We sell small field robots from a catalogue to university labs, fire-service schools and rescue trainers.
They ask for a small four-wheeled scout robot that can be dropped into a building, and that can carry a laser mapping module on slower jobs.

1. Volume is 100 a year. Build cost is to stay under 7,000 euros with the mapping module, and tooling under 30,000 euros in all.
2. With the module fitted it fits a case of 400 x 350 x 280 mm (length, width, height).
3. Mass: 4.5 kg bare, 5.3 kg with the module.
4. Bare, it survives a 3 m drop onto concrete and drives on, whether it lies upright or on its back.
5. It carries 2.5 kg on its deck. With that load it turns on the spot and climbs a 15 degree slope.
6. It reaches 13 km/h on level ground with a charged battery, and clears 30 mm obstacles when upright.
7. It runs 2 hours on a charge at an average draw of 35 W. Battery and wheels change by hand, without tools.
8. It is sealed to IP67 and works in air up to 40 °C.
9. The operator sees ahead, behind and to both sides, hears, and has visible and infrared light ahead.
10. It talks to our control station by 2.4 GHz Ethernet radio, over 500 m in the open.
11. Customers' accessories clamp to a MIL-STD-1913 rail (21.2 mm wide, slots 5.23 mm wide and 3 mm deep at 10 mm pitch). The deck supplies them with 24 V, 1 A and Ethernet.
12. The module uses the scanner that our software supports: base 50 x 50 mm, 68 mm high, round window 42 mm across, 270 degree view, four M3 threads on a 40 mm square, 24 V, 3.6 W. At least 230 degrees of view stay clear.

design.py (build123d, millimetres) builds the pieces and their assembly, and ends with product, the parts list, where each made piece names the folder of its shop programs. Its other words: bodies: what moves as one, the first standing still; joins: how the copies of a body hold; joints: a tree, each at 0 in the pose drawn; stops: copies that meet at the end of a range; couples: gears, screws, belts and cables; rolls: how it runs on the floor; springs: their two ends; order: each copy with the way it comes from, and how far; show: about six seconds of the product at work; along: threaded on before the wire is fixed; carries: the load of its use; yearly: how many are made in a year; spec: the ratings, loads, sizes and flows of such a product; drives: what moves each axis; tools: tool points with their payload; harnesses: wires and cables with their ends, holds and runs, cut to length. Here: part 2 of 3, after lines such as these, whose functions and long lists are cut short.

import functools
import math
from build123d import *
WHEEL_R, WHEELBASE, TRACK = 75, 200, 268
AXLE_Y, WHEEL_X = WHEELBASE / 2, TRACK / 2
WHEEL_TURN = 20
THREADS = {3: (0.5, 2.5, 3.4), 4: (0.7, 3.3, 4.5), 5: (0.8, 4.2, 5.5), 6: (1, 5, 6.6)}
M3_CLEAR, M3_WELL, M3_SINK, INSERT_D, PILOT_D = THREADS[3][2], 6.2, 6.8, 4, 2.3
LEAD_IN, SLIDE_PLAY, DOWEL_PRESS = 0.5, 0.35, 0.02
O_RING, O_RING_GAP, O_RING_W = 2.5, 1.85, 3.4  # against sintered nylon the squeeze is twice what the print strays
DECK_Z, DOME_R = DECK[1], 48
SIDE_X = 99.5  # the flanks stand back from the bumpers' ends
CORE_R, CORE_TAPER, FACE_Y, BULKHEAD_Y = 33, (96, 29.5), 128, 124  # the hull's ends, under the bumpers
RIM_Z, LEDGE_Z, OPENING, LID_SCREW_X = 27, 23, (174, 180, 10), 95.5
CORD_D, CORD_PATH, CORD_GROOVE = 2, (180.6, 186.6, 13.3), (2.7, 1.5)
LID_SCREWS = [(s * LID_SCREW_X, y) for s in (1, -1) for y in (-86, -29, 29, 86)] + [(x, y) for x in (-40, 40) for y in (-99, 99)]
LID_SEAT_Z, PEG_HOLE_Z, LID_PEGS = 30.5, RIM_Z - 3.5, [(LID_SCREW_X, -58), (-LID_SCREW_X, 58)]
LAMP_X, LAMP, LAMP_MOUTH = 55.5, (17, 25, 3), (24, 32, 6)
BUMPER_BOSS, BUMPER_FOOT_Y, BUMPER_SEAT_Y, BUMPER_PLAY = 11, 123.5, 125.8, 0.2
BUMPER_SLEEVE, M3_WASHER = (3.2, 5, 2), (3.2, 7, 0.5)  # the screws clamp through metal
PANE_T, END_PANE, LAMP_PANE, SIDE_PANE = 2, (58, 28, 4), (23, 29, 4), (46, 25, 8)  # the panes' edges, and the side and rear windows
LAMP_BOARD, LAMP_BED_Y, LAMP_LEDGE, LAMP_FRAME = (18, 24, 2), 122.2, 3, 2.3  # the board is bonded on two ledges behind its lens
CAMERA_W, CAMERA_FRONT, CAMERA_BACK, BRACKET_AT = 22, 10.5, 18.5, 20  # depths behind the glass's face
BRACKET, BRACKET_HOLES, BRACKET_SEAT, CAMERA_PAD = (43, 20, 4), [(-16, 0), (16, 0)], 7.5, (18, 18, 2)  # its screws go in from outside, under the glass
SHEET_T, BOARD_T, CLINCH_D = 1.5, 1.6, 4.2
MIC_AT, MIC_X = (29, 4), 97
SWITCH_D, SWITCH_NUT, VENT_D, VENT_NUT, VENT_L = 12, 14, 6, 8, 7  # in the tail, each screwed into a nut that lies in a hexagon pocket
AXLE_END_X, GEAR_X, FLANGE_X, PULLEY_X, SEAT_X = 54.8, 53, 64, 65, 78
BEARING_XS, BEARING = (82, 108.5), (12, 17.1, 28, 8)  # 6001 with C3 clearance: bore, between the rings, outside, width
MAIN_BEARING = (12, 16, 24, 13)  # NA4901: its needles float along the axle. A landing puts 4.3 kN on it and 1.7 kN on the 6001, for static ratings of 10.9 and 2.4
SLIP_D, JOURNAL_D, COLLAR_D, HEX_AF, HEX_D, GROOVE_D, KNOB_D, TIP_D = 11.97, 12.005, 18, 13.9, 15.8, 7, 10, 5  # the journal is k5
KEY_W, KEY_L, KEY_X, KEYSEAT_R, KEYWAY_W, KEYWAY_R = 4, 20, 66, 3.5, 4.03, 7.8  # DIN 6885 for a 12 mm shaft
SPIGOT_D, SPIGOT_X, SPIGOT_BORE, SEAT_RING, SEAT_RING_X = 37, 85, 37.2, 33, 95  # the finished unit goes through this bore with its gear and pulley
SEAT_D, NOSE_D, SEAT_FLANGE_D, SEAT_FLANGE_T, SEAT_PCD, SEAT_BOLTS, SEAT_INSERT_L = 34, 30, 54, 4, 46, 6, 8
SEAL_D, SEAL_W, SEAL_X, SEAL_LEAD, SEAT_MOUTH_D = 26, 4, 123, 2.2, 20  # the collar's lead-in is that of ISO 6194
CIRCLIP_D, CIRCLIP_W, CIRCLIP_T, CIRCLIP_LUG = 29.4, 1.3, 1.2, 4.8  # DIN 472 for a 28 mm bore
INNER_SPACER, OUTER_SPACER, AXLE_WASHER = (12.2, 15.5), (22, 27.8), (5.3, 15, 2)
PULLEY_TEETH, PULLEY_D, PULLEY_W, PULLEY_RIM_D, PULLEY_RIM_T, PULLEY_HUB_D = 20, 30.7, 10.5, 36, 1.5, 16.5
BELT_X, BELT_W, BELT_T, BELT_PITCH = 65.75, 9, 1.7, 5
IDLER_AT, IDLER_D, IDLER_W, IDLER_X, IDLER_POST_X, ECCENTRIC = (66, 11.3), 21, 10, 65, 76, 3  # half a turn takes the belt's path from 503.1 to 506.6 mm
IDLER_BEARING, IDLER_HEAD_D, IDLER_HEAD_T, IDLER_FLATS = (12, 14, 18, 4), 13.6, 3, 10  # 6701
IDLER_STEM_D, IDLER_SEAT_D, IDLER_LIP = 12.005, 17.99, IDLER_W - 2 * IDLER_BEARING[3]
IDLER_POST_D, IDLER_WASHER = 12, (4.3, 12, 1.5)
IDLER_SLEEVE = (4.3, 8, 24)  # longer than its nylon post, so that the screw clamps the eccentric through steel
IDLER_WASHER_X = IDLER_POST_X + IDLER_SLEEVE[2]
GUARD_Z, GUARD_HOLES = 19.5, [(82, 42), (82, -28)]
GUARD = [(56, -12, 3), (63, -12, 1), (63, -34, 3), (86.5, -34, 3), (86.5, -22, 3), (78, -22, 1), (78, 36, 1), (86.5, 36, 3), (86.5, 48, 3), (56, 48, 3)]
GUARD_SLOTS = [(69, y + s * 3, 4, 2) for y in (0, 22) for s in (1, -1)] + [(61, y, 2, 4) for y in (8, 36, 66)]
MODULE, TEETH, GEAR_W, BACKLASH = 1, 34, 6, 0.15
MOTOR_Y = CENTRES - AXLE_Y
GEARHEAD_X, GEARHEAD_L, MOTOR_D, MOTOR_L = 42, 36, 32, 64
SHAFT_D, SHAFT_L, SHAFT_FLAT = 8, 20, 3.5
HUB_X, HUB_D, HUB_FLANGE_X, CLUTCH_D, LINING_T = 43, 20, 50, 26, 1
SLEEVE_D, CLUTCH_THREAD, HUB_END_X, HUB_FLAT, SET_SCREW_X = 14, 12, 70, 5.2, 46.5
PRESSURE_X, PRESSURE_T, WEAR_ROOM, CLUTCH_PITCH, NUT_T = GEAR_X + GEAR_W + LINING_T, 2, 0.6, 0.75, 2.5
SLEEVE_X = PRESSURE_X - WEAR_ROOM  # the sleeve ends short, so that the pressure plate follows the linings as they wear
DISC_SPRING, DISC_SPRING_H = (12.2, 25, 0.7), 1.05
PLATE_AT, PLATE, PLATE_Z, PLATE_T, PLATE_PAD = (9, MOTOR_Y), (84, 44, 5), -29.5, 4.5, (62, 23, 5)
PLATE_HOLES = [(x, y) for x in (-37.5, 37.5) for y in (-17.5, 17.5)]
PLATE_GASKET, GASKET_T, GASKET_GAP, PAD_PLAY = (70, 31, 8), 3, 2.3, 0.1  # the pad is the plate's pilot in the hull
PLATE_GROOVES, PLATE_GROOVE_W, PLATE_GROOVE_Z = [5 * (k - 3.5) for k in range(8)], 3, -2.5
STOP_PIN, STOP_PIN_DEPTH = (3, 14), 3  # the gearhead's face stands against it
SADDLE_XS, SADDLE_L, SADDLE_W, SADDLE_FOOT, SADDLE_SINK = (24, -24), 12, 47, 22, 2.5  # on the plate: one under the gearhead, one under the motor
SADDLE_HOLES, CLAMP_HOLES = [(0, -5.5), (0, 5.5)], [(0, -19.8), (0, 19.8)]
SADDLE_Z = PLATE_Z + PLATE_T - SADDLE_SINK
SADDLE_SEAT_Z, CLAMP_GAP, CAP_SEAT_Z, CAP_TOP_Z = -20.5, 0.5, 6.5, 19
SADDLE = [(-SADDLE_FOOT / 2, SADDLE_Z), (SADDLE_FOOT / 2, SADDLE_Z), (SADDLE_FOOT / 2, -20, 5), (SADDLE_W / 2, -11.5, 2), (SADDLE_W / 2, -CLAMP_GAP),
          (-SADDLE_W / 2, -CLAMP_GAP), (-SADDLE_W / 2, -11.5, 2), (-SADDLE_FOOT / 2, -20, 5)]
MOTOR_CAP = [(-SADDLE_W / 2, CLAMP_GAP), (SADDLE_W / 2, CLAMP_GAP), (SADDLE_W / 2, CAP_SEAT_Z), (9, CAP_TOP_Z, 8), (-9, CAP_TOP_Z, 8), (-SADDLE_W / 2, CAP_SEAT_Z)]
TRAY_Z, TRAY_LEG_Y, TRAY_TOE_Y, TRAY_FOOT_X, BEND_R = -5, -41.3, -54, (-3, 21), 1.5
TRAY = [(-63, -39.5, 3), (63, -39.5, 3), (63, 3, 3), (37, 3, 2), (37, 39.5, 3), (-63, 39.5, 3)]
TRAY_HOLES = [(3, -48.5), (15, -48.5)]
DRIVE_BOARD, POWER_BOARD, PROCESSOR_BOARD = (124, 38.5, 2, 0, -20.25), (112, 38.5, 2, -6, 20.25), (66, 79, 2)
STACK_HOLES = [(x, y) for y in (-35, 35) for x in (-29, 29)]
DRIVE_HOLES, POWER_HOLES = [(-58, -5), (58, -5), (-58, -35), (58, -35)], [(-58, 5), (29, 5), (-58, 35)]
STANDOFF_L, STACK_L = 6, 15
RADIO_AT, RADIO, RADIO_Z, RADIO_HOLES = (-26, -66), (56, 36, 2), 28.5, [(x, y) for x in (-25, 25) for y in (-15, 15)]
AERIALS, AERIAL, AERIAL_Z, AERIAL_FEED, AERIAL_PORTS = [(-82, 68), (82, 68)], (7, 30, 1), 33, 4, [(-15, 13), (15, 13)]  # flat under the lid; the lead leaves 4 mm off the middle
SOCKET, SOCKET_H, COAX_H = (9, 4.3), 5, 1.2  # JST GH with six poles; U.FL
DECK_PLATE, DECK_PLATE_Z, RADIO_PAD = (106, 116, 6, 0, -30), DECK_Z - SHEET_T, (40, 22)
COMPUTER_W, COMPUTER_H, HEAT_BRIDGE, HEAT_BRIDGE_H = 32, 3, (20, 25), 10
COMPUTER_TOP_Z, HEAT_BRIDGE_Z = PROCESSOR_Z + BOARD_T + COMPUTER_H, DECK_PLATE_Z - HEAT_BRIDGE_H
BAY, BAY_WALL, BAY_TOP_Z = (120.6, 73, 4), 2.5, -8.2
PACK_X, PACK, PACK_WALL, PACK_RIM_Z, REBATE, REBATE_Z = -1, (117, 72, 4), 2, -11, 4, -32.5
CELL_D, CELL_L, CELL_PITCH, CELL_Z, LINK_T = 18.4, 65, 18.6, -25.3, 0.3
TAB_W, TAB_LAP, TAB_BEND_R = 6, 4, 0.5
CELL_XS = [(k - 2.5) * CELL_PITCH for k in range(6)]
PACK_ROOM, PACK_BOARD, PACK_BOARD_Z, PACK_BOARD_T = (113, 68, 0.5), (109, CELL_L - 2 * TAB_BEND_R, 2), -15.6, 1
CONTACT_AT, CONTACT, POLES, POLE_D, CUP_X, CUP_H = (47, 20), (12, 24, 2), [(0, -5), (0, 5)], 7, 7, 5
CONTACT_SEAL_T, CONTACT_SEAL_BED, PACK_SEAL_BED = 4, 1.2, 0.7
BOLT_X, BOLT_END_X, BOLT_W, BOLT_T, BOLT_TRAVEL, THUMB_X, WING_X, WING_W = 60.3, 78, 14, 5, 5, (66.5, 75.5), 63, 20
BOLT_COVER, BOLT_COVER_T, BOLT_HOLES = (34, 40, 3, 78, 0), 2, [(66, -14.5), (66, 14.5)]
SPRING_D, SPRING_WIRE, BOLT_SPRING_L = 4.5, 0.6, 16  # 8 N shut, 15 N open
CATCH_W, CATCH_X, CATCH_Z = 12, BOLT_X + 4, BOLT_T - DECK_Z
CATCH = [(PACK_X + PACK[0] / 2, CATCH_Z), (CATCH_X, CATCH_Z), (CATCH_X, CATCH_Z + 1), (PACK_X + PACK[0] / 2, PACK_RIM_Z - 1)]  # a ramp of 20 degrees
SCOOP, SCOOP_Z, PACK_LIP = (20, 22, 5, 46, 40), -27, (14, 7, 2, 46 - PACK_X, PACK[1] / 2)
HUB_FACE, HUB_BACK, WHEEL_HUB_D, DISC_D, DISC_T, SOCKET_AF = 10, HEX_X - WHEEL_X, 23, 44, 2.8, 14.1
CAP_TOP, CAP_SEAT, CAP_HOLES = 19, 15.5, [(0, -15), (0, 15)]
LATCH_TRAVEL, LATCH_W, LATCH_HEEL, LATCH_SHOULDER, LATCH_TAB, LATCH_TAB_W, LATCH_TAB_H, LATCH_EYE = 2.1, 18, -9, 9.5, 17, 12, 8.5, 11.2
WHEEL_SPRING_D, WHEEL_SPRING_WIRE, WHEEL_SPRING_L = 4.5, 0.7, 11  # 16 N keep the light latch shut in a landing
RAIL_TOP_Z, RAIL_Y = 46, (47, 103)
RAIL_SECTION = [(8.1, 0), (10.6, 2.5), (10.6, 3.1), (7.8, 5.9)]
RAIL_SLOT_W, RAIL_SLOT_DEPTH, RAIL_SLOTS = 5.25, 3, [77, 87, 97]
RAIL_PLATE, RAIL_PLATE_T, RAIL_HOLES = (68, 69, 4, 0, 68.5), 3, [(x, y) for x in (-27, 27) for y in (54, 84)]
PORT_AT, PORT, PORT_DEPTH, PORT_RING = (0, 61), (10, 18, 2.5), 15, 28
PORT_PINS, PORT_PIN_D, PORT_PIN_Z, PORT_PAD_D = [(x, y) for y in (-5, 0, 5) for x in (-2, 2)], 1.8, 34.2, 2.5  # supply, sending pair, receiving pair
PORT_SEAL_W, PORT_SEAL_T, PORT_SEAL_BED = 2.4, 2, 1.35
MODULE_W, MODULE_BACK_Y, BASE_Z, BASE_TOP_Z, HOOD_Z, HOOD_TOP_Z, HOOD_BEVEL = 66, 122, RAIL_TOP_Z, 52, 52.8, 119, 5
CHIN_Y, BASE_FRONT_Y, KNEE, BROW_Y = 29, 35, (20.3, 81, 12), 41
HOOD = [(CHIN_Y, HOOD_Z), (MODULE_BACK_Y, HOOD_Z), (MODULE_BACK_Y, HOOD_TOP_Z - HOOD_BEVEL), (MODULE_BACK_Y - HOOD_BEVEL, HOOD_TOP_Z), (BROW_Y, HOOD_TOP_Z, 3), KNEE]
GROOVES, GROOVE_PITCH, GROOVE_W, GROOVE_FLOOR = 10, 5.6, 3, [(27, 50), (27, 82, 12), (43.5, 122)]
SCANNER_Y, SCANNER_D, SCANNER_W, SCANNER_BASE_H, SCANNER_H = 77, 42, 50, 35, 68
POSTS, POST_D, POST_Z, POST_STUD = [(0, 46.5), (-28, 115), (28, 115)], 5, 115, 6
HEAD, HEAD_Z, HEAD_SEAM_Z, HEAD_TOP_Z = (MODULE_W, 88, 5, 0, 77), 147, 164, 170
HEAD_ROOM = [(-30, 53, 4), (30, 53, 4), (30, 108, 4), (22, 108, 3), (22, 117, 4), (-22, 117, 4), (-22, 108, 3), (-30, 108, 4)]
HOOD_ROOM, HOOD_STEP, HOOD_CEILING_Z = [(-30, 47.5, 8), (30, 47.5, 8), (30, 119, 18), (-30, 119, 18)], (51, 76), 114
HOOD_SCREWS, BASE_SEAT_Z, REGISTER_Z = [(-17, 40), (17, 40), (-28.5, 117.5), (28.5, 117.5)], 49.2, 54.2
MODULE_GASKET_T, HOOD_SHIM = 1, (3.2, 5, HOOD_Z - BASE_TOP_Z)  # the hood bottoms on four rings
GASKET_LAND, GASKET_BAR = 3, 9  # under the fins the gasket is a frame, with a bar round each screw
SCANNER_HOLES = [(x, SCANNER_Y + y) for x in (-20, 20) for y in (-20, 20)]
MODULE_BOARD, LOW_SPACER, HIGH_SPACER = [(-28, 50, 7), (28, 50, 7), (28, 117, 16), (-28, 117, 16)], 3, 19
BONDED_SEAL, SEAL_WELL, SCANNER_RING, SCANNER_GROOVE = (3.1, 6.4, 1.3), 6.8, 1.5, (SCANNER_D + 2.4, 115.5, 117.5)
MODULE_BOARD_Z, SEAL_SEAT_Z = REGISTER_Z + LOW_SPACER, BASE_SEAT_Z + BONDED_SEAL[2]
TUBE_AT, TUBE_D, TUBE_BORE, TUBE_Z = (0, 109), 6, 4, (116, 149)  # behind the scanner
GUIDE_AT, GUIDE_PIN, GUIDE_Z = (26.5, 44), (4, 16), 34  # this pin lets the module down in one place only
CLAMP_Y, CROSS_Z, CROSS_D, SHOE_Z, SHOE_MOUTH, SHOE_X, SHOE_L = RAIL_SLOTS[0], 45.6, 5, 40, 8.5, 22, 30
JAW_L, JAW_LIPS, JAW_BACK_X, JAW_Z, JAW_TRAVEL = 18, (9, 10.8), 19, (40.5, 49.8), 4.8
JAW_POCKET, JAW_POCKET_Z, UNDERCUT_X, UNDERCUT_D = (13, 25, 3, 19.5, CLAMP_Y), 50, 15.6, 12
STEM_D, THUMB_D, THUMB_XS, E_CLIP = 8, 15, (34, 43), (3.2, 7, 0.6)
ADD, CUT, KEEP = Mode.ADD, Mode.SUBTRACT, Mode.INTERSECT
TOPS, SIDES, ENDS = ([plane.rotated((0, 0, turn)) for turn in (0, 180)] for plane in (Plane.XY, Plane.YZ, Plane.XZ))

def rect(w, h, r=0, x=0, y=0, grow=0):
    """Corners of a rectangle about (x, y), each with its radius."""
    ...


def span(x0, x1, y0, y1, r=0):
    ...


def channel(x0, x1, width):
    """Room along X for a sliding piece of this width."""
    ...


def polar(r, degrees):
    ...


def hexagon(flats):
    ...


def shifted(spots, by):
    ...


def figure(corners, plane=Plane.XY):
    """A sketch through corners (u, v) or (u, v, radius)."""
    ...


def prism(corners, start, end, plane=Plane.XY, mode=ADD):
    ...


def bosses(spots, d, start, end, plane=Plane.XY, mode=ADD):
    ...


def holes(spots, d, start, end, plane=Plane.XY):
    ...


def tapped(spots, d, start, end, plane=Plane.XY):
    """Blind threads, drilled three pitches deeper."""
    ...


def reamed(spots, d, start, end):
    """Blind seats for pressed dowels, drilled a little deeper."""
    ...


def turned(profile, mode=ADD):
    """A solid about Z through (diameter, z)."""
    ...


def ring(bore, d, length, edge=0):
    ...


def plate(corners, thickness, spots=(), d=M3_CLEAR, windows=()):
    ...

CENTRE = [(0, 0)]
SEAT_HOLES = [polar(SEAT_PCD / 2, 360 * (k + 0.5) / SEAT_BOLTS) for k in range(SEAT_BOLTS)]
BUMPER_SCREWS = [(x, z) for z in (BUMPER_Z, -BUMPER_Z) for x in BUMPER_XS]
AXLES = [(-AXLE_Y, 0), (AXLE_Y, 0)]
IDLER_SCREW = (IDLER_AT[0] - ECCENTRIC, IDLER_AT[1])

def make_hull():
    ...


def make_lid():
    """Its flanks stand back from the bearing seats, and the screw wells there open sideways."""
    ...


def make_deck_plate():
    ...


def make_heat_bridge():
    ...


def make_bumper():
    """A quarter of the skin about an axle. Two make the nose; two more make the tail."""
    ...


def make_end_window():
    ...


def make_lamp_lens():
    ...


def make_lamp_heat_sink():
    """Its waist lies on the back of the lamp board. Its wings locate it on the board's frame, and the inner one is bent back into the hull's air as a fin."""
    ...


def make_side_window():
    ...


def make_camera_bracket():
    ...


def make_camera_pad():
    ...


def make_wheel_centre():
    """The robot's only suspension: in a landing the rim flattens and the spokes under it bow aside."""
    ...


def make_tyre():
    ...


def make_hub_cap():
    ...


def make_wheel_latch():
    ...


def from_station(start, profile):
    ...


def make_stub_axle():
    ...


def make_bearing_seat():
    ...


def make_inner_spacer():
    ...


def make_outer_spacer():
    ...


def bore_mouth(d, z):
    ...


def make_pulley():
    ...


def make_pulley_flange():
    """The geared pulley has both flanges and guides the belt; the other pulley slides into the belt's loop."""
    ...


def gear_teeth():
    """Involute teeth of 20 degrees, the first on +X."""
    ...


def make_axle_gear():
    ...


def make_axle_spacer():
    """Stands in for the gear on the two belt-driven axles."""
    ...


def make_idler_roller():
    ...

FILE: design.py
ECCENTRIC_L = IDLER_HEAD_T + IDLER_POST_X - IDLER_X


def make_idler_eccentric():
    stem = IDLER_STEM_D
    with BuildPart() as bush:
        turned([(0, 0), (IDLER_HEAD_D, 0), (IDLER_HEAD_D, IDLER_HEAD_T), (stem, IDLER_HEAD_T), (stem, ECCENTRIC_L - 0.3), (stem - 0.6, ECCENTRIC_L), (0, ECCENTRIC_L)])
        for top in TOPS:
            prism(span(-8, 8, IDLER_FLATS / 2, 8), 0, IDLER_HEAD_T - 1, top, CUT)
        holes([(-ECCENTRIC, 0)], 4, 0, ECCENTRIC_L)
    return bush.part


def make_belt_guard():
    return plate(GUARD, SHEET_T, GUARD_HOLES, windows=[rect(w, h, 0.8, x, y) for x, y, w, h in GUARD_SLOTS])


# Clutch and motor mount

HUB_PROFILE = from_station(HUB_X, [
    (HUB_D - 1, HUB_X), (HUB_D, HUB_X + LEAD_IN), (HUB_D, HUB_FLANGE_X), (CLUTCH_D, HUB_FLANGE_X), (CLUTCH_D, GEAR_X - LINING_T), (SLEEVE_D - 0.04, GEAR_X - LINING_T),
    (SLEEVE_D - 0.04, SLEEVE_X - 0.3), (SLEEVE_D - 0.64, SLEEVE_X), (CLUTCH_THREAD, SLEEVE_X), (CLUTCH_THREAD, HUB_END_X - 0.7), (CLUTCH_THREAD - 1.4, HUB_END_X)])


def make_clutch_hub():
    length = HUB_END_X - HUB_X
    with BuildPart() as hub:
        turned([(SHAFT_D, LEAD_IN), (SHAFT_D + 1, 0), *HUB_PROFILE, (SHAFT_D, length)])
        prism(span(HUB_FLAT, 10, -8, 8), SLEEVE_X - HUB_X, length, mode=CUT)
        holes([(0, SET_SCREW_X - HUB_X)], 4, 0, HUB_D, Plane.YZ)
    return hub.part


def make_clutch_gear():
    with BuildPart() as gear:
        extrude(gear_teeth(), amount=GEAR_W, dir=(0, 0, 1))
        holes(CENTRE, SLEEVE_D, 0, GEAR_W)
        bore_mouth(SLEEVE_D, GEAR_W)
    return gear.part


def make_pressure_plate():
    with BuildPart() as disc:
        add(ring(CLUTCH_THREAD + 0.2, CLUTCH_D, PRESSURE_T))
        prism(span(HUB_FLAT + 0.1, 8, -5, 5), 0, PRESSURE_T)
    return disc.part


SADDLE_SEATS = [rect(SADDLE_L + 7, SADDLE_FOOT + 0.1, 3.3, x) for x in SADDLE_XS]
SADDLE_TAPS, TRAY_TAPS = [(x, y) for x in SADDLE_XS for _, y in SADDLE_HOLES], shifted(TRAY_HOLES, (-PLATE_AT[0], -PLATE_AT[1]))
PLATE_TAP_Z, STOP_PIN_AT = -3.8, [(GEARHEAD_X + STOP_PIN[0] / 2 - PLATE_AT[0], 0)]


def make_cooling_plate():
    """Carries the motor and the tray, and takes their heat out through the belly. Within the gasket all holes are blind."""
    with BuildPart() as part:
        prism(rect(*PLATE), 0, PLATE_T)
        prism(rect(*PLATE_PAD), -DECK_Z - PLATE_Z, 0)
        chamfer(part.edges().group_by(Axis.Z)[0], LEAD_IN)
        for seat in SADDLE_SEATS:
            prism(seat, PLATE_T - SADDLE_SINK, PLATE_T, mode=CUT)
        holes(PLATE_HOLES, M3_CLEAR, 0, PLATE_T)
        holes(TRAY_TAPS, 3, 0, PLATE_T)
        tapped(SADDLE_TAPS, 3, PLATE_T, PLATE_TAP_Z)
        for x in PLATE_GROOVES:
            prism(rect(PLATE_GROOVE_W, PLATE[1], x=x), -DECK_Z - PLATE_Z, PLATE_GROOVE_Z, mode=CUT)
        reamed(STOP_PIN_AT, STOP_PIN[0], PLATE_T, PLATE_T - STOP_PIN_DEPTH)
    return part.part


CLAMP_TAP_Z = -7.5


def make_motor_saddle():
    with BuildPart() as saddle:
        prism(SADDLE, -SADDLE_L / 2, SADDLE_L / 2, Plane.YZ)
        holes(CENTRE, MOTOR_D, -SADDLE_L, SADDLE_L, Plane.YZ)
        holes(SADDLE_HOLES, M3_CLEAR, SADDLE_Z, 0)
        holes(SADDLE_HOLES, M3_WELL, SADDLE_SEAT_Z, 0)
        tapped(CLAMP_HOLES, 3, 0, CLAMP_TAP_Z)
    return saddle.part


def make_motor_cap():
    with BuildPart() as cap:
        prism(MOTOR_CAP, -SADDLE_L / 2, SADDLE_L / 2, Plane.YZ)
        holes(CENTRE, MOTOR_D, -SADDLE_L, SADDLE_L, Plane.YZ)
        holes(CLAMP_HOLES, M3_CLEAR, 0, CAP_TOP_Z)
        holes(CLAMP_HOLES, M3_WELL, CAP_SEAT_Z, CAP_TOP_Z)
    return cap.part


def make_plate_gasket():
    return plate(rect(*PLATE_GASKET), GASKET_T, windows=[rect(*PLATE_PAD, grow=0.7)])


# Tray and boards

STANDOFFS = STACK_HOLES + DRIVE_HOLES + POWER_HOLES
TRAY_DROP = TRAY_Z - PLATE_Z - PLATE_T


def make_board_tray():
    big, root, outer = BEND_R + SHEET_T, TRAY[0][1] + 1, TRAY_LEG_Y - SHEET_T
    leg = [(root, 0), (root, SHEET_T), (outer, SHEET_T, big), (outer, SHEET_T - TRAY_DROP, BEND_R), (TRAY_TOE_Y, SHEET_T - TRAY_DROP),
           (TRAY_TOE_Y, -TRAY_DROP), (TRAY_LEG_Y, -TRAY_DROP, big), (TRAY_LEG_Y, 0, BEND_R)]
    with BuildPart() as tray:
        prism(TRAY, 0, SHEET_T)
        for top, side in zip(TOPS, SIDES):
            prism(leg, *TRAY_FOOT_X, side)
            holes(TRAY_HOLES, M3_CLEAR, -TRAY_DROP, 0, top)
        holes(STANDOFFS, CLINCH_D, 0, SHEET_T)
    return tray.part


def make_drive_board():
    return plate(rect(*DRIVE_BOARD), BOARD_T, STACK_HOLES[:2] + DRIVE_HOLES, 3.2)


def make_power_board():
    return plate(rect(*POWER_BOARD), BOARD_T, STACK_HOLES[2:] + POWER_HOLES, 3.2)


def make_processor_board():
    return plate(rect(*PROCESSOR_BOARD), BOARD_T, STACK_HOLES, 3.2)


def make_lamp_board():
    return plate(rect(*LAMP_BOARD), BOARD_T)


def make_module_board():
    return plate(MODULE_BOARD, BOARD_T, SCANNER_HOLES, 3.2)


# Battery

PACK_CONTACT = (CONTACT_AT[0] - PACK_X, CONTACT_AT[1])
TAB_H, POLE_H = PACK_BOARD_Z + PACK_BOARD_T - CELL_Z, PACK_RIM_Z + PACK_WALL - PACK_BOARD_Z - PACK_BOARD_T


def make_battery_case():
    """A rebate at one end and the catch at the other let it in one way round only. A finger lifts it by the lip."""
    with BuildPart() as case:
        prism(rect(*PACK), -DECK_Z, PACK_RIM_Z)
        prism(shifted(CATCH, (-PACK_X, 0)), -CATCH_W / 2, CATCH_W / 2, Plane.XZ)
        prism(rect(*PACK_LIP), -DECK_Z, PACK_WALL - DECK_Z)
        prism(rect(*PACK_ROOM), CELL_Z - 4, PACK_RIM_Z, mode=CUT)
        holes([(x, CELL_Z + 0.05) for x in CELL_XS], CELL_D + 0.5, -PACK_ROOM[1] / 2, PACK_ROOM[1] / 2, Plane.XZ)
        prism(span(-PACK[0], REBATE - PACK[0] / 2, -PACK[1], PACK[1]), -DECK_Z, REBATE_Z, mode=CUT)
    return case.part


def make_battery_cover():
    with BuildPart() as cover:
        prism(rect(*PACK), 0, PACK_WALL)
        chamfer(cover.edges().group_by(Axis.Z)[-1], 0.8)
        prism(rect(*PACK_ROOM, grow=-0.3), -1.5, 0)
        prism(rect(*PACK_ROOM, grow=-1.5), -1.5, 0, mode=CUT)
        prism(rect(*CONTACT, *PACK_CONTACT, grow=0.15), -1.5, PACK_WALL, mode=CUT)
        prism(rect(*CONTACT, *PACK_CONTACT, grow=5), PACK_WALL - PACK_SEAL_BED, PACK_WALL, mode=CUT)
    return cover.part


def link_outline(length, top):
    """A strip across the cells' ends, with a tab up to the given height."""
    half = [(length / 2, -3.5, 1), (length / 2, 5, 1), (TAB_W / 2, 5, 0), (TAB_W / 2, top, 0)]
    return half + [(-u, v, r) for u, v, r in reversed(half)]


def cell_strip(length):
    """Its tab is bent over the board's edge and lies flat on its solder pad."""
    knee, toe = TAB_H - 2 * TAB_BEND_R, -TAB_BEND_R - TAB_LAP
    with BuildPart() as strip:
        prism(link_outline(length, knee), 0, LINK_T)
        prism([(knee, 0), (TAB_H, 0, TAB_BEND_R), (TAB_H, toe), (TAB_H + LINK_T, toe), (TAB_H + LINK_T, LINK_T, TAB_BEND_R + LINK_T), (knee, LINK_T)], -TAB_W / 2, TAB_W / 2, Plane.YZ)
    return strip.part


def make_cell_link():
    return cell_strip(CELL_PITCH + 10)


def make_cell_tab():
    return cell_strip(10)


def make_cell_insulator():
    return plate(rect(*PACK_BOARD, grow=-0.5), 0.5)


def make_protection_board():
    return plate(rect(*PACK_BOARD), PACK_BOARD_T)


def make_contact_seal():
    return plate(rect(*CONTACT, grow=3.7), CONTACT_SEAL_T, windows=[rect(*CONTACT, grow=0.7)])


def make_battery_bolt():
    """It lies wholly behind its cover, on which its wings ride. The pack's catch pushes it aside; a fingertip draws it back by the hollow."""
    length, (near, far) = BOLT_END_X - BOLT_X, (x - BOLT_X for x in THUMB_X)
    with BuildPart() as bolt:
        prism([(0, 0.05, 1), (length, 0.05), (length, BOLT_T), (0, BOLT_T)], -BOLT_W / 2, BOLT_W / 2, Plane.XZ)
        prism(span(WING_X - BOLT_X, length, -WING_W / 2, WING_W / 2), 0.05, BOLT_T)
        prism(span(near, far, 1 - BOLT_W / 2, BOLT_W / 2 - 1, 2), 0, BOLT_T / 2, mode=CUT)
        bosses([(0, BOLT_T / 2 + 0.1)], 2.8, length, length + 4, Plane.YZ)
    return bolt.part


def make_bolt_cover():
    return plate(rect(*BOLT_COVER), BOLT_COVER_T, BOLT_HOLES, windows=[channel(BOLT_X, THUMB_X[1] + BOLT_TRAVEL + 0.5, BOLT_W)])


# Payload rail and mapping module

GUIDE_SLOT = rect(10, GUIDE_PIN[0] + 1, 2.4, GUIDE_AT[0] - 2.5, GUIDE_AT[1])


def make_payload_rail():
    half = [(x, RAIL_TOP_Z - depth) for x, depth in RAIL_SECTION] + [(RAIL_SECTION[-1][0], DECK_Z)]
    with BuildPart() as rail:
        prism(rect(*RAIL_PLATE), DECK_Z - RAIL_PLATE_T, DECK_Z)
        prism(half + [(-x, z) for x, z in reversed(half)], -RAIL_Y[1], -RAIL_Y[0], Plane.XZ)
        for y in RAIL_SLOTS:
            prism(rect(30, RAIL_SLOT_W, y=y), RAIL_TOP_Z - RAIL_SLOT_DEPTH, RAIL_TOP_Z, mode=CUT)
        prism(rect(*PORT, *PORT_AT, grow=0.05), RIM_Z, RAIL_TOP_Z, mode=CUT)
        prism(GUIDE_SLOT, RIM_Z, DECK_Z, mode=CUT)
        with Locations(*[(x, y, DECK_Z) for x, y in RAIL_HOLES]):
            CounterSinkHole(M3_CLEAR / 2, M3_SINK / 2, counter_sink_angle=90)
    return rail.part


DOVETAIL_ROOT = sum(RAIL_SECTION[-1])  # where the rail's lower slope would meet its top face
SHOE = span(-SHOE_X, -SHOE_MOUTH, CLAMP_Y - SHOE_L / 2, CLAMP_Y + SHOE_L / 2, 2)
PORT_SEAL_SEAT = rect(*PORT, *PORT_AT, grow=PORT_SEAL_W + 0.2)
# Ways under the base for the thumb screw's clip, shank and stem, each with its floor
CROSS_WAYS = [(span(x0, x1, CLAMP_Y - w / 2, CLAMP_Y + w / 2, 2.1), floor) for x0, x1, w, floor in (
    (-MODULE_W / 2 - 3, -SHOE_X, E_CLIP[1] + 4.5, JAW_POCKET_Z), (-DOVETAIL_ROOT - 0.5, JAW_BACK_X, RAIL_SLOT_W, CROSS_Z + RAIL_SLOT_W / 2), (JAW_BACK_X, MODULE_W / 2 + 3, STEM_D + 1, JAW_POCKET_Z))]
REGISTER = [(x - math.copysign(0.1, x), y + math.copysign(0.1, SCANNER_Y - y), r - 0.1) for x, y, r in HOOD_ROOM]


def make_module_base():
    """It stands on the rail's top. Its shoe hooks under one side; on the other the jaw grips the rail and an undercut ledge, and so draws it down."""
    slope, depth = [(-DOVETAIL_ROOT, BASE_Z), (BASE_Z - SHOE_Z - DOVETAIL_ROOT, SHOE_Z), (0, BASE_Z)], JAW_POCKET_Z - BASE_Z
    with BuildPart() as base:
        prism([(BASE_FRONT_Y, BASE_Z), (MODULE_BACK_Y, BASE_Z), (MODULE_BACK_Y, BASE_TOP_Z), (CHIN_Y + 0.5, BASE_TOP_Z), (CHIN_Y + 0.5, BASE_Z + BASE_FRONT_Y - CHIN_Y - 0.5)], -MODULE_W / 2, MODULE_W / 2, Plane.YZ)
        prism(REGISTER, BASE_TOP_Z, REGISTER_Z)
        chamfer(base.edges().group_by(Axis.Z)[-1], LEAD_IN)
        prism(SHOE, SHOE_Z, BASE_Z)
        prism(slope, -MODULE_BACK_Y, 0, Plane.XZ, CUT)
        for outline, floor in [(rect(*JAW_POCKET), JAW_POCKET_Z), *CROSS_WAYS, (PORT_SEAL_SEAT, BASE_Z + PORT_SEAL_BED)]:
            prism(outline, SHOE_Z, floor, mode=CUT)
        with BuildSketch(Plane.XY.offset(JAW_POCKET_Z)):
            with Locations((UNDERCUT_X, CLAMP_Y)):
                SlotCenterToCenter(JAW_L + 1, UNDERCUT_D, rotation=90)
        extrude(amount=-depth, taper=45, mode=CUT)
        holes([(CLAMP_Y, CROSS_Z)], CROSS_D, -SHOE_X, 0, Plane.YZ)
        prism(rect(*PORT, *PORT_AT, grow=0.05), SHOE_Z, REGISTER_Z, mode=CUT)
        holes(HOOD_SCREWS + SCANNER_HOLES, M3_CLEAR, BASE_Z, REGISTER_Z)
        holes(HOOD_SCREWS, M3_WELL, BASE_Z, BASE_SEAT_Z)
        holes(SCANNER_HOLES, SEAL_WELL, BASE_Z, SEAL_SEAT_Z)
        reamed([GUIDE_AT], GUIDE_PIN[0], BASE_Z, GUIDE_Z + GUIDE_PIN[1])
    return base.part


LEDGE_ROOT = UNDERCUT_X - UNDERCUT_D / 2 + JAW_POCKET_Z - BASE_Z  # where the ledge's slope would meet the base's underside
JAW_VEE = ((DOVETAIL_ROOT + LEDGE_ROOT) / 2, BASE_Z + (LEDGE_ROOT - DOVETAIL_ROOT) / 2)


def make_clamp_jaw():
    (lower, upper), (bottom, top), (x, z) = JAW_LIPS, JAW_Z, JAW_VEE
    with BuildPart() as jaw:
        prism([(lower, bottom), (JAW_BACK_X, bottom), (JAW_BACK_X, top), (upper, top), (upper, z + x - upper), JAW_VEE, (lower, z - x + lower)], -JAW_L / 2, JAW_L / 2, Plane.XZ)
        holes([(0, CROSS_Z)], THREADS[CROSS_D][2], 0, JAW_BACK_X, Plane.YZ)
    return jaw.part


CLIP_X = -SHOE_X - JAW_TRAVEL  # the clip meets the shoe when the jaw is clear of the rail
CLIP_GROOVE, CROSS_PITCH, CROSS_THREAD_X = (CLIP_X - E_CLIP[2] - 0.1, CLIP_X), THREADS[CROSS_D][0], -11
THUMB_PROFILE = [(3.4, CLIP_X - 2), (4, CLIP_X - 1.7), (4, CLIP_X), (CROSS_D, CLIP_X + LEAD_IN), (CROSS_D, JAW_BACK_X), (STEM_D, JAW_BACK_X), (STEM_D, THUMB_XS[0]),
                 (THUMB_D - 1, THUMB_XS[0]), (THUMB_D, THUMB_XS[0] + LEAD_IN), (THUMB_D, THUMB_XS[1] - LEAD_IN), (THUMB_D - 1, THUMB_XS[1])]


def make_thumb_screw():
    with BuildPart() as screw:
        turned([(0, THUMB_PROFILE[0][1]), *THUMB_PROFILE, (0, THUMB_XS[1])])
        turned([(E_CLIP[0], CLIP_GROOVE[0]), (CROSS_D, CLIP_GROOVE[0]), (CROSS_D, CLIP_X), (E_CLIP[0], CLIP_X)], CUT)
    return screw.part


def make_port_seal():
    return plate(rect(*PORT, grow=PORT_SEAL_W), PORT_SEAL_T, windows=[rect(*PORT, grow=0.2)])


UPPER_ROOM = [(x, max(y, HOOD_STEP[0]), r) for x, y, r in HOOD_ROOM]
GROOVE_XS = [(k - (GROOVES - 1) / 2) * GROOVE_PITCH for k in range(GROOVES)]
HOOD_TAP = 8


def make_module_hood():
    half = MODULE_W / 2
    with BuildPart() as hood:
        prism(HOOD, -half, half, Plane.YZ)
        for end in ENDS:
            prism([(half, HOOD_TOP_Z - HOOD_BEVEL), (half, HOOD_TOP_Z), (half - HOOD_BEVEL, HOOD_TOP_Z)], -MODULE_BACK_Y, MODULE_BACK_Y, end, CUT)
        for x in GROOVE_XS:
            prism([*GROOVE_FLOOR, (0, GROOVE_FLOOR[-1][1]), (0, GROOVE_FLOOR[0][1])], x - GROOVE_W / 2, x + GROOVE_W / 2, Plane.YZ, CUT)
        prism(HOOD_ROOM, HOOD_Z, HOOD_STEP[1], mode=CUT)
        prism(UPPER_ROOM, HOOD_Z, HOOD_CEILING_Z, mode=CUT)
        holes([(0, SCANNER_Y)], SCANNER_D + 0.4, HOOD_CEILING_Z, HOOD_TOP_Z)
        holes([(0, SCANNER_Y)], *SCANNER_GROOVE)
        tapped(HOOD_SCREWS, 3, HOOD_Z, HOOD_Z + HOOD_TAP)
        holes(POSTS, POST_D + 0.2, POST_Z, HOOD_TOP_Z)
        tapped(POSTS, 3, POST_Z, POST_Z - HOOD_TAP)
        holes([TUBE_AT], TUBE_BORE, HOOD_CEILING_Z, HOOD_TOP_Z)
        holes([TUBE_AT], TUBE_D + 0.1, TUBE_Z[0], HOOD_TOP_Z)
    return hood.part


MODULE_GASKET = span(-MODULE_W / 2, MODULE_W / 2, CHIN_Y + 0.5, MODULE_BACK_Y)


def make_module_gasket():
    """Three windows give its wide front room to bulge, so that the screws draw the hood down on its shims."""
    front, back, side, screw = MODULE_GASKET[0][1] + GASKET_LAND, HOOD_ROOM[0][1] - GASKET_LAND, MODULE_W / 2 - GASKET_LAND, HOOD_SCREWS[1][0]
    inner, outer = screw - GASKET_BAR / 2, screw + GASKET_BAR / 2
    reliefs = [span(x0, x1, front, back, 2) for x0, x1 in ((-side, -outer), (-inner, inner), (outer, side))]
    return plate(MODULE_GASKET, MODULE_GASKET_T, HOOD_SCREWS, HOOD_SHIM[1] + 0.4, [HOOD_ROOM, *reliefs])


POST_L, POST_TAP = HEAD_Z - POST_Z, 8


def make_head_post():
    with BuildPart() as post:
        turned([(0, -POST_STUD), (2.3, -POST_STUD), (3, 0.35 - POST_STUD), (3, 0), (POST_D, 0), (POST_D, POST_L), (0, POST_L)])
        turned([(2.3, -1.1), (4, -1.1), (4, 0), (2.3, 0)], CUT)
        tapped(CENTRE, 3, POST_L, POST_L - POST_TAP)
    return post.part


def make_cable_tube():
    return ring(TUBE_BORE, TUBE_D, TUBE_Z[1] - TUBE_Z[0])


HEAD_FLOOR, HEAD_SEAT_Z = 4, 166


def make_head():
    """Roofs the scanner and holds the satellite aerial."""
    height = HEAD_SEAM_Z - HEAD_Z
    with BuildPart() as head:
        prism(rect(*HEAD), 0, height)
        chamfer(head.edges().group_by(Axis.Z)[0], 2.4)
        prism(HEAD_ROOM, HEAD_FLOOR, height, mode=CUT)
        holes(POSTS, M3_CLEAR, 0, height)
        holes([TUBE_AT], TUBE_BORE, 0, HEAD_FLOOR)
        holes([TUBE_AT], TUBE_D + 0.2, 0, TUBE_Z[1] - HEAD_Z + 0.2)
    return head.part


def make_head_cap():
    height = HEAD_TOP_Z - HEAD_SEAM_Z
    with BuildPart() as cap:
        prism(rect(*HEAD), 0, height)
        fillet(cap.edges().group_by(Axis.Z)[-1], 4.5)
        prism(span(-29.7, 29.7, 53.3, 107.7, 4), -2, 0)
        prism(span(-28, 28, 55, 106, 3), -2, height - 2.5, mode=CUT)
        holes(POSTS, M3_CLEAR, 0, height)
        holes(POSTS, M3_WELL, HEAD_SEAT_Z - HEAD_SEAM_Z, height)
    return cap.part



def cap_screw(d, length):
    with BuildPart() as screw:
        turned([(0, -length), (d - 0.7, -length), (d, 0.35 - length), (d, 0), (5.5, 0), (5.5, d - 0.3), (5, d), (0, d)])
        prism(hexagon(2.5), 1.4, d, mode=CUT)
    return screw.part


def button_screw(d, length):
    head, height, key = 1.9 * d, 0.55 * d, {3: 2, 4: 2.5, 5: 3}[d]
    with BuildPart() as screw:
        turned([(0, -length), (d - 0.7, -length), (d, 0.35 - length), (d, 0), (head, 0), (head, 0.15 * height), (0.8 * head, 0.7 * height, 0.4 * d), (1.25 * key, height), (0, height)])
        prism(hexagon(key), 0.3 * height, height, mode=CUT)
    return screw.part


def countersunk_screw(length):
    with BuildPart() as screw:
        turned([(0, -length), (2.4, -length), (3, 0.3 - length), (3, -1.86), (6.7, 0), (0, 0)])
        prism(hexagon(2), -1.3, 0, mode=CUT)
    return screw.part


def tapping_screw(d, length):
    head, height = 1.9 * d, 0.83 * d
    with BuildPart() as screw:
        turned([(0, -length), (0.2 * d, -length), (d, 0.8 * d - length), (d, 0), (head, 0), (head, height, 0.4 * d), (0, height)])
        prism(rect(d, 0.2 * d), height / 2, height, mode=CUT)
        prism(rect(0.2 * d, d), height / 2, height, mode=CUT)
    return screw.part

def set_screw(d):
    with BuildPart() as screw:
        turned([(0, -6), (d - 1, -6), (d, -5.5), (d, 0), (0, 0)])
        prism(hexagon(d / 2), -2, 0, mode=CUT)
    return screw.part


def nut(d, flats, height=NUT_T):
    with BuildPart() as part:
        prism(hexagon(flats), 0, height)
        turned([(d, 0), (flats - 0.2, 0), (flats + height, height / 2), (flats - 0.2, height), (d, height)], KEEP)
    return part.part


def insert(length):
    with BuildPart() as part:
        turned([(3, -length), (INSERT_D, -length), (INSERT_D, 0), (3, 0)])
    return part.part


def hex_spacer():
    with BuildPart() as spacer:
        prism(hexagon(5.5), 0, STACK_L)
        bosses(CENTRE, 3, -6, 0)
        holes(CENTRE, 3, STACK_L - 7, STACK_L)
    return spacer.part


def clinch_nut():
    with BuildPart() as part:
        turned([(3, -0.9), (CLINCH_D, -0.9), (CLINCH_D, 0), (6.3, 0), (6.3, 1.5), (3, 1.5)])
    return part.part


def dowel(d, length):
    with BuildPart() as pin:
        bosses(CENTRE, d, 0, length)
        chamfer(pin.edges().filter_by(GeomType.CIRCLE), d / 10)
    return pin.part


def e_clip():
    bore, d, thickness = E_CLIP
    with BuildPart() as clip:
        add(ring(*E_CLIP))
        prism(span(0, d, -0.42 * bore, 0.42 * bore), 0, thickness, mode=CUT)
    return clip.part


def o_ring(bore, cord=O_RING):
    with BuildPart() as part:
        Torus((bore + cord) / 2, cord / 2)
    return part.part


def lid_cord():
    with BuildPart() as cord:
        with BuildSketch(Plane.XZ):
            with Locations((CORD_PATH[0] / 2, 0)):
                Circle(CORD_D / 2)
        sweep(path=figure(rect(*CORD_PATH)).wire())
    return cord.part


def shaft_seal():
    """Its open side, at z = 0, faces the water."""
    with BuildPart() as seal:
        turned([(SEAL_D, 0), (SEAL_D, SEAL_W), (COLLAR_D + 1, SEAL_W), (COLLAR_D, 1.8), (COLLAR_D, 1.2), (COLLAR_D + 1.5, 0.5), (COLLAR_D + 3.2, 0.5), (COLLAR_D + 3.2, 2.8), (SEAL_D - 2.4, 2.8), (SEAL_D - 2.4, 0)])
    return seal.part


def circlip():
    lug_d = CIRCLIP_LUG - 0.2
    lugs = [polar((CIRCLIP_D + lug_d) / 2 - CIRCLIP_LUG, angle) for angle in (22, -22)]
    with BuildPart() as clip:
        add(ring(CIRCLIP_D - 5, CIRCLIP_D, CIRCLIP_T))
        bosses(lugs, lug_d, 0, CIRCLIP_T)
        holes(lugs, 2, 0, CIRCLIP_T)
        prism(span(0, CIRCLIP_D, -2.5, 2.5), 0, CIRCLIP_T, mode=CUT)
    return clip.part


def parallel_key():
    with BuildPart() as key:
        with BuildSketch(Plane.YZ):
            SlotOverall(KEY_L, KEY_W, rotation=90)
        extrude(amount=KEY_W)
    return key.part


def disc_spring():
    """Its outer edge stands on z = 0."""
    bore, d, thickness = DISC_SPRING
    with BuildPart() as spring:
        turned([(d - 2, 0), (d, 0), (d, thickness), (bore + 2, DISC_SPRING_H), (bore, DISC_SPRING_H), (bore, DISC_SPRING_H - thickness)])
    return spring.part


def belt_spans(out):
    """The three straight runs of the belt, so far outside the pulleys: under both, down to the idler, and on to the front."""
    wheels = [(Vector(AXLES[0]), PULLEY_D / 2 + out), (Vector(AXLES[1]), PULLEY_D / 2 + out), (Vector(IDLER_AT), out - BELT_T - IDLER_D / 2)]
    spans = []
    for (a, ra), (b, rb) in zip(wheels, wheels[1:] + wheels[:1]):
        normal = (b - a).normalized().rotate(Axis.Z, -math.degrees(math.acos((ra - rb) / (b - a).length)))
        spans.append((a + normal * ra, b + normal * rb))
    return spans


def toothed_belt():
    with BuildPart() as belt:
        with BuildSketch():
            for out, mode in ((BELT_T, ADD), (0, CUT)):
                spans = belt_spans(out)
                with BuildLine():
                    for (a, b), (c, _) in zip(spans, spans[1:] + spans[:1]):
                        Line(a, b)
                        TangentArc(b, c, tangent=b - a)
                make_face(mode=mode)
            # The teeth that lie in the pulleys are left out
            for a, b in spans:
                along = (b - a).normalized()
                with Locations(*[a + along * s + along.rotate(Axis.Z, 90) * 0.55 for s in range(2 * BELT_PITCH, int((b - a).length) - 9, BELT_PITCH)]):
                    Circle(1.5)
        extrude(amount=BELT_W)
    return belt.part


def gearmotor_case():
    tail = -GEARHEAD_L - MOTOR_L
    with BuildPart() as case:
        turned([(0, tail), (MOTOR_D - 2, tail), (MOTOR_D, tail + 1), (MOTOR_D, -GEARHEAD_L - 0.5), (MOTOR_D - 1, -GEARHEAD_L), (MOTOR_D, 0.5 - GEARHEAD_L), (MOTOR_D, -0.5), (MOTOR_D - 1, 0), (0, 0)])
        turned([(0, tail + 4), (4.05, tail + 4), (4.05, tail + 11), (15, tail + 11), (15, -43), (4.05, -43), (4.05, -33), (26, -33), (26, -12), (SHAFT_D + 0.03, -12), (SHAFT_D + 0.03, 0), (0, 0)], CUT)
    return case.part


def gearmotor_rotor():
    tail = -GEARHEAD_L - MOTOR_L
    with BuildPart() as rotor:
        turned([(0, tail + 4.1), (4, tail + 4.1), (4, tail + 12), (14, tail + 12), (14, -43.1), (4, -43.1), (4, -32), (7, -32), (7, -25), (0, -25)])
    return rotor.part


def gearmotor_output():
    with BuildPart() as output:
        turned([(0, -24.5), (7.5, -24.5), (7.5, -32.9), (25, -32.9), (25, -12.1), (SHAFT_D - 0.02, -12.1), (SHAFT_D - 0.02, SHAFT_L - 0.5), (SHAFT_D - 1, SHAFT_L), (0, SHAFT_L)])
        prism(span(SHAFT_FLAT, SHAFT_D, -4, 4), 1.5, SHAFT_L, mode=CUT)
    return output.part


def camera(lens_d):
    """Its origin lies on the outer face of its glass."""
    with BuildPart() as part:
        prism(rect(CAMERA_W, CAMERA_W, 1.5), -CAMERA_BACK, -CAMERA_FRONT)
        turned([(0, -CAMERA_FRONT), (12, -CAMERA_FRONT), (12, -7), (lens_d, -7), (lens_d, -2.3), (lens_d - 2.5, -2.3), (lens_d - 6, -3.6), (3, -2.8), (0, -2.8)])
    return part.part


def main_switch():
    with BuildPart() as part:
        turned([(0, -15), (10, -15), (10, -10), (SWITCH_D, -10), (SWITCH_D, 0), (16.5, 0), (16.5, 2), (15, 2.5), (9, 2.5), (9, 4, 1), (0, 4)])
        prism(hexagon(15), -15, 4, mode=KEEP)
    return part.part


def vent():
    with BuildPart() as part:
        bosses(CENTRE, VENT_D, -VENT_L, 0)
        prism(hexagon(10), 0, 3)
        bosses(CENTRE, 9, 3, 4.5)
        holes(CENTRE, 2.5, -VENT_L, 2)
    return part.part


def microphone():
    with BuildPart() as part:
        bosses(CENTRE, 8, -6, 0)
        holes(CENTRE, 4, -0.5, 0)
    return part.part


def radio():
    with BuildPart() as part:
        prism(rect(*RADIO), -BOARD_T, 0)
        prism(rect(40, 22, 1, y=-4), -BOARD_T - 3.5, -BOARD_T)
        prism(span(-5.5, 5.5, 13.5, RADIO[1] / 2), -BOARD_T - SOCKET_H, -BOARD_T)
        prism(rect(*SOCKET, y=-BOARD_T - SOCKET_H / 2), -RADIO[1] / 2, 3.2 - RADIO[1] / 2, Plane.XZ, CUT)
        bosses(AERIAL_PORTS, 2, -BOARD_T - COAX_H, -BOARD_T)
        holes(RADIO_HOLES, 2.4, -BOARD_T, 0)
    return part.part


def stud(d, length):
    with BuildPart() as part:
        bosses(CENTRE, d, 0, length)
    return part.part


def bay_terminal():
    """A sprung plunger, bridged to its solder cup."""
    with BuildPart() as part:
        bosses(CENTRE, 4, PACK_RIM_Z + PACK_WALL - BAY_TOP_Z, BAY_WALL + 2)
        prism(span(-2.5, CUP_X + 2, -2.5, 2.5, 1), BAY_WALL + 2, BAY_WALL + 2.8)
        bosses([(CUP_X, 0)], 2.5, BAY_WALL + 2, BAY_WALL + CUP_H)
    return part.part


def bay_contacts():
    with BuildPart() as block:
        prism(rect(*CONTACT), 0, BAY_WALL)
        prism(rect(19, 28, 2, 1.5), BAY_WALL, BAY_WALL + 2)
        holes(POLES, 4, 0, BAY_WALL + 2)
    return block.part


def rail_contacts():
    with BuildPart() as block:
        prism(rect(*PORT), -PORT_DEPTH, 0)
        prism(rect(*SOCKET[::-1]), -PORT_DEPTH, PORT_PIN_Z - RAIL_TOP_Z, mode=CUT)
        holes(PORT_PINS, PORT_PIN_D, PORT_PIN_Z - RAIL_TOP_Z, 0)
    return block.part


def scanner():
    with BuildPart() as part:
        prism(rect(SCANNER_W, SCANNER_W, 5), 0, SCANNER_BASE_H)
        turned([(0, SCANNER_BASE_H), (SCANNER_D, SCANNER_BASE_H), (SCANNER_D, 43), (SCANNER_D - 1, 44), (SCANNER_D - 3, 62), (SCANNER_D - 1, 63), (SCANNER_D - 1, SCANNER_H, 1.5), (0, SCANNER_H)])
        holes(shifted(SCANNER_HOLES, (0, -SCANNER_Y)), 3, 0, 7)
    return part.part


def cell():
    with BuildPart() as part:
        turned([(0, 0), (CELL_D - 0.8, 0), (CELL_D, 0.5), (CELL_D, 63.3), (CELL_D - 0.8, 63.8), (6.6, 63.8), (6.6, CELL_L), (0, CELL_L)])
    return part.part


def make_bolt_spring():
    return ring(SPRING_D - 2 * SPRING_WIRE, SPRING_D, BOLT_SPRING_L)


def make_wheel_spring():
    return ring(WHEEL_SPRING_D - 2 * WHEEL_SPRING_WIRE, WHEEL_SPRING_D, WHEEL_SPRING_L)


# Places. The right side is the left one turned half a turn.

HULL, FLIP, ALONG_X = Pos(0, 0, WHEEL_R), Rot(180, 0, 0), Rot(0, 90, 0)
HALVES, FLANKS, FACES = ([HULL * plane.location for plane in planes] for planes in (TOPS, SIDES, ENDS))
CORNER_NAMES = ["front left", "rear right", "rear left", "front right"]
CORNERS = [flank * Pos(*axle) for axle in AXLES for flank in FLANKS]
SHAFTS = [corner * Rot(0, 0, WHEEL_TURN) for corner in CORNERS]
WHEELS = [shaft * Pos(0, 0, WHEEL_X) for shaft in SHAFTS]
MOTORS = [flank * Pos(MOTOR_Y, 0) for flank in FLANKS]
CLUTCHES = [motor * Rot(0, 0, 180 / TEETH - WHEEL_TURN) for motor in MOTORS]
IDLERS = [flank * Pos(*IDLER_AT) for flank in FLANKS]
EYES = [face * Pos(0, 0, FACE_Y) for face in FACES] + [flank * Pos(0, 0, SIDE_X) for flank in FLANKS]
LAMPS = [FACES[0] * Rot(0, 0, turn) * Pos(LAMP_X, 0) for turn in (0, 180)]
PLATES = [half * Pos(*PLATE_AT, PLATE_Z) for half in HALVES]
CLAMPS = [half * Pos(*PLATE_AT) * Pos(x, 0) for half in HALVES for x in SADDLE_XS]
WASHER_Y = BUMPER_FOOT_Y + BUMPER_SLEEVE[2]
BATTERY = HULL * Pos(PACK_X, 0)
CELL_ENDS = BATTERY * Pos(0, 0, CELL_Z) * Plane.XZ.location
LATCH_Z = HUB_FACE + 0.05
BOLT_SPRING_Z = BOLT_T / 2 + 0.1 - DECK_Z
CROSS = HULL * Pos(0, CLAMP_Y, CROSS_Z) * ALONG_X


def placed(piece, frames, z=0, spots=CENTRE, turn=Rot()):
    """A copy at each spot of each frame, at height z in it."""
    return [frame * Pos(x, y, z) * turn * piece for frame in frames for x, y in spots]


if __name__ == "__main__":
    assembly = Compound(children=[
        HULL * make_hull(),  # Hull-1
        HULL * make_lid(),  # Lid-1
        HULL * Pos(0, 0, DECK_PLATE_Z) * make_deck_plate(),  # Deck plate-1
        HULL * Pos(0, 0, HEAT_BRIDGE_Z) * make_heat_bridge(),  # Heat bridge-1
        HULL * Pos(0, 0, COMPUTER_TOP_Z) * plate(rect(*HEAT_BRIDGE), HEAT_BRIDGE_Z - COMPUTER_TOP_Z),  # Computer thermal pad-1
        HULL * Pos(*RADIO_AT, RADIO_Z) * plate(rect(*RADIO_PAD), DECK_PLATE_Z - RADIO_Z),  # Radio thermal pad-1
        HULL * Pos(0, 0, RIM_Z - CORD_GROOVE[1] / 2) * lid_cord(),  # Lid seal-1
        *placed(insert(6), [HULL], RIM_Z, LID_SCREWS),  # Lid insert
        *placed(cap_screw(3, 10), [HULL], LID_SEAT_Z, LID_SCREWS),  # Lid screw
        *placed(make_bumper(), [half * Pos(0, -AXLE_Y) * Rot(0, turn, 0) for half in HALVES for turn in (0, 180)]),  # Bumper
        *placed(insert(6), FACES, BUMPER_FOOT_Y, BUMPER_SCREWS),  # Bumper insert
        *placed(ring(*BUMPER_SLEEVE), FACES, BUMPER_FOOT_Y, BUMPER_SCREWS),  # Bumper sleeve
        *placed(ring(*M3_WASHER), FACES, WASHER_Y, BUMPER_SCREWS),  # Bumper washer
        *placed(button_screw(3, 8), FACES, WASHER_Y + M3_WASHER[2], BUMPER_SCREWS),  # Bumper screw
        *placed(make_end_window(), EYES[:2], -PANE_T),  # End window
        *placed(make_side_window(), EYES[2:], -PANE_T),  # Side window
        *placed(make_lamp_lens(), LAMPS, FACE_Y - PANE_T),  # Lamp lens
        *placed(make_lamp_board(), LAMPS, LAMP_BED_Y),  # Lamp board
        *placed(make_lamp_heat_sink(), LAMPS, LAMP_BED_Y - SHEET_T),  # Lamp heat sink
        EYES[0] * camera(16),  # Front camera-1
        *placed(camera(14), EYES[1:]),  # Camera
        *placed(make_camera_pad(), EYES, -BRACKET_AT),  # Camera pad
        *placed(make_camera_bracket(), EYES, -BRACKET_AT - SHEET_T),  # Camera bracket
        *placed(clinch_nut(), EYES, -BRACKET_AT - SHEET_T, BRACKET_HOLES, FLIP),  # Bracket nut
        *placed(cap_screw(3, 16), EYES, -BRACKET_SEAT, BRACKET_HOLES),  # Bracket screw
        FLANKS[1] * Pos(*MIC_AT, MIC_X) * microphone(),  # Microphone-1
        FACES[1] * Pos(-LAMP_X, 0, FACE_Y) * main_switch(),  # Main switch-1
        FACES[1] * Pos(-LAMP_X, 0, BULKHEAD_Y - NUT_T) * nut(SWITCH_D, SWITCH_NUT),  # Switch nut-1
        FACES[1] * Pos(LAMP_X, 0, FACE_Y) * vent(),  # Vent-1
        FACES[1] * Pos(LAMP_X, 0, BULKHEAD_Y - NUT_T) * nut(VENT_D, VENT_NUT),  # Vent nut-1
        *placed(make_bearing_seat(), CORNERS, SEAT_X),  # Bearing seat
        *placed(o_ring(SEAT_RING), CORNERS, SEAT_RING_X),  # Seat O-ring
        *placed(insert(SEAT_INSERT_L), CORNERS, SIDE_X, SEAT_HOLES),  # Seat insert
        *placed(cap_screw(3, 12), CORNERS, SIDE_X + SEAT_FLANGE_T, SEAT_HOLES),  # Seat screw
        *placed(shaft_seal(), CORNERS, SEAL_X + SEAL_W, turn=FLIP),  # Shaft seal
        *placed(ring(*BEARING[1:], 0.3), CORNERS, BEARING_XS[0]),  # Bearing outer ring
        *placed(ring(*BEARING[:2], BEARING[3]), SHAFTS, BEARING_XS[0]),  # Bearing inner ring
        *placed(ring(*MAIN_BEARING[1:], 0.3), CORNERS, BEARING_XS[1]),  # Main bearing outer ring
        *placed(ring(*MAIN_BEARING[:2], MAIN_BEARING[3]), SHAFTS, BEARING_XS[1]),  # Main bearing inner ring
        *placed(make_outer_spacer(), CORNERS, BEARING_XS[0] + BEARING[3]),  # Outer spacer
        *placed(make_inner_spacer(), SHAFTS, BEARING_XS[0] + BEARING[3]),  # Inner spacer
        *placed(circlip(), CORNERS, BEARING_XS[0] - CIRCLIP_W),  # Circlip
        *placed(make_stub_axle(), SHAFTS, AXLE_END_X),  # Stub axle
        *placed(parallel_key(), SHAFTS, KEY_X, [(KEYSEAT_R, 0)]),  # Key
        *placed(make_pulley(), SHAFTS, PULLEY_X),  # Pulley
        *placed(make_pulley_flange(), SHAFTS[:2], FLANGE_X),  # Pulley flange
        *placed(make_axle_gear(), SHAFTS[:2], GEAR_X),  # Axle gear
        *placed(make_axle_spacer(), SHAFTS[2:], GEAR_X),  # Axle spacer
        *placed(ring(*AXLE_WASHER), SHAFTS, GEAR_X - AXLE_WASHER[2]),  # Axle washer
        *placed(button_screw(5, 12), SHAFTS, GEAR_X - AXLE_WASHER[2], turn=FLIP),  # Axle screw
        *placed(make_wheel_centre(), WHEELS),  # Wheel centre
        *placed(make_tyre(), WHEELS),  # Tyre
        *placed(make_wheel_latch(), WHEELS, LATCH_Z),  # Wheel latch
        *placed(make_wheel_spring(), WHEELS, LATCH_Z + SHEET_T / 2, [(LATCH_HEEL - WHEEL_SPRING_L, 0)], ALONG_X),  # Wheel spring
        *placed(make_hub_cap(), WHEELS, HUB_FACE),  # Hub cap
        *placed(tapping_screw(2.9, 13), WHEELS, CAP_SEAT, CAP_HOLES),  # Hub screw
        *placed(toothed_belt(), FLANKS, BELT_X),  # Belt
        *placed(make_idler_eccentric(), IDLERS, IDLER_X - IDLER_HEAD_T),  # Idler eccentric
        *[copy for k in (0, 1) for copy in placed(ring(*IDLER_BEARING[:2], IDLER_BEARING[3]), IDLERS, IDLER_X + k * IDLER_BEARING[3])],  # Idler inner ring
        *[copy for k in (0, 1) for copy in placed(ring(*IDLER_BEARING[1:], 0.3), IDLERS, IDLER_X + k * IDLER_BEARING[3])],  # Idler outer ring
        *placed(make_idler_roller(), IDLERS, IDLER_X + IDLER_W, turn=FLIP),  # Idler roller
        *placed(ring(*IDLER_SLEEVE), FLANKS, IDLER_POST_X, [IDLER_SCREW]),  # Idler sleeve
        *placed(ring(*IDLER_WASHER), FLANKS, IDLER_WASHER_X, [IDLER_SCREW]),  # Idler washer
        *placed(button_screw(4, 35), FLANKS, IDLER_WASHER_X + IDLER_WASHER[2], [IDLER_SCREW]),  # Idler screw
        *placed(make_belt_guard(), HALVES, GUARD_Z),  # Belt guard
        *placed(tapping_screw(2.9, 9.5), HALVES, GUARD_Z + SHEET_T, GUARD_HOLES),  # Guard screw
        *placed(gearmotor_case(), MOTORS, GEARHEAD_X),  # Gearmotor
        *placed(gearmotor_rotor(), MOTORS, GEARHEAD_X),  # Gearmotor rotor
        *placed(gearmotor_output(), CLUTCHES, GEARHEAD_X),  # Gearmotor output
        *placed(make_clutch_hub(), CLUTCHES, HUB_X),  # Clutch hub
        *placed(set_screw(4), CLUTCHES, SET_SCREW_X, [(SHAFT_FLAT + 6, 0)], ALONG_X),  # Set screw
        *[copy for x in (GEAR_X - LINING_T, GEAR_X + GEAR_W) for copy in placed(ring(SLEEVE_D + 0.1, CLUTCH_D, LINING_T), CLUTCHES, x)],  # Friction disc
        *placed(make_clutch_gear(), CLUTCHES, GEAR_X),  # Clutch gear
        *placed(make_pressure_plate(), CLUTCHES, PRESSURE_X),  # Pressure plate
        *[copy for turn in (FLIP, Rot()) for copy in placed(disc_spring(), CLUTCHES, PRESSURE_X + PRESSURE_T + DISC_SPRING_H, turn=turn)],  # Disc spring
        *[copy for k in (0, 1) for copy in placed(nut(CLUTCH_THREAD, 14), CLUTCHES, PRESSURE_X + PRESSURE_T + 2 * DISC_SPRING_H + k * NUT_T)],  # Clutch nut
        *placed(make_cooling_plate(), PLATES),  # Cooling plate
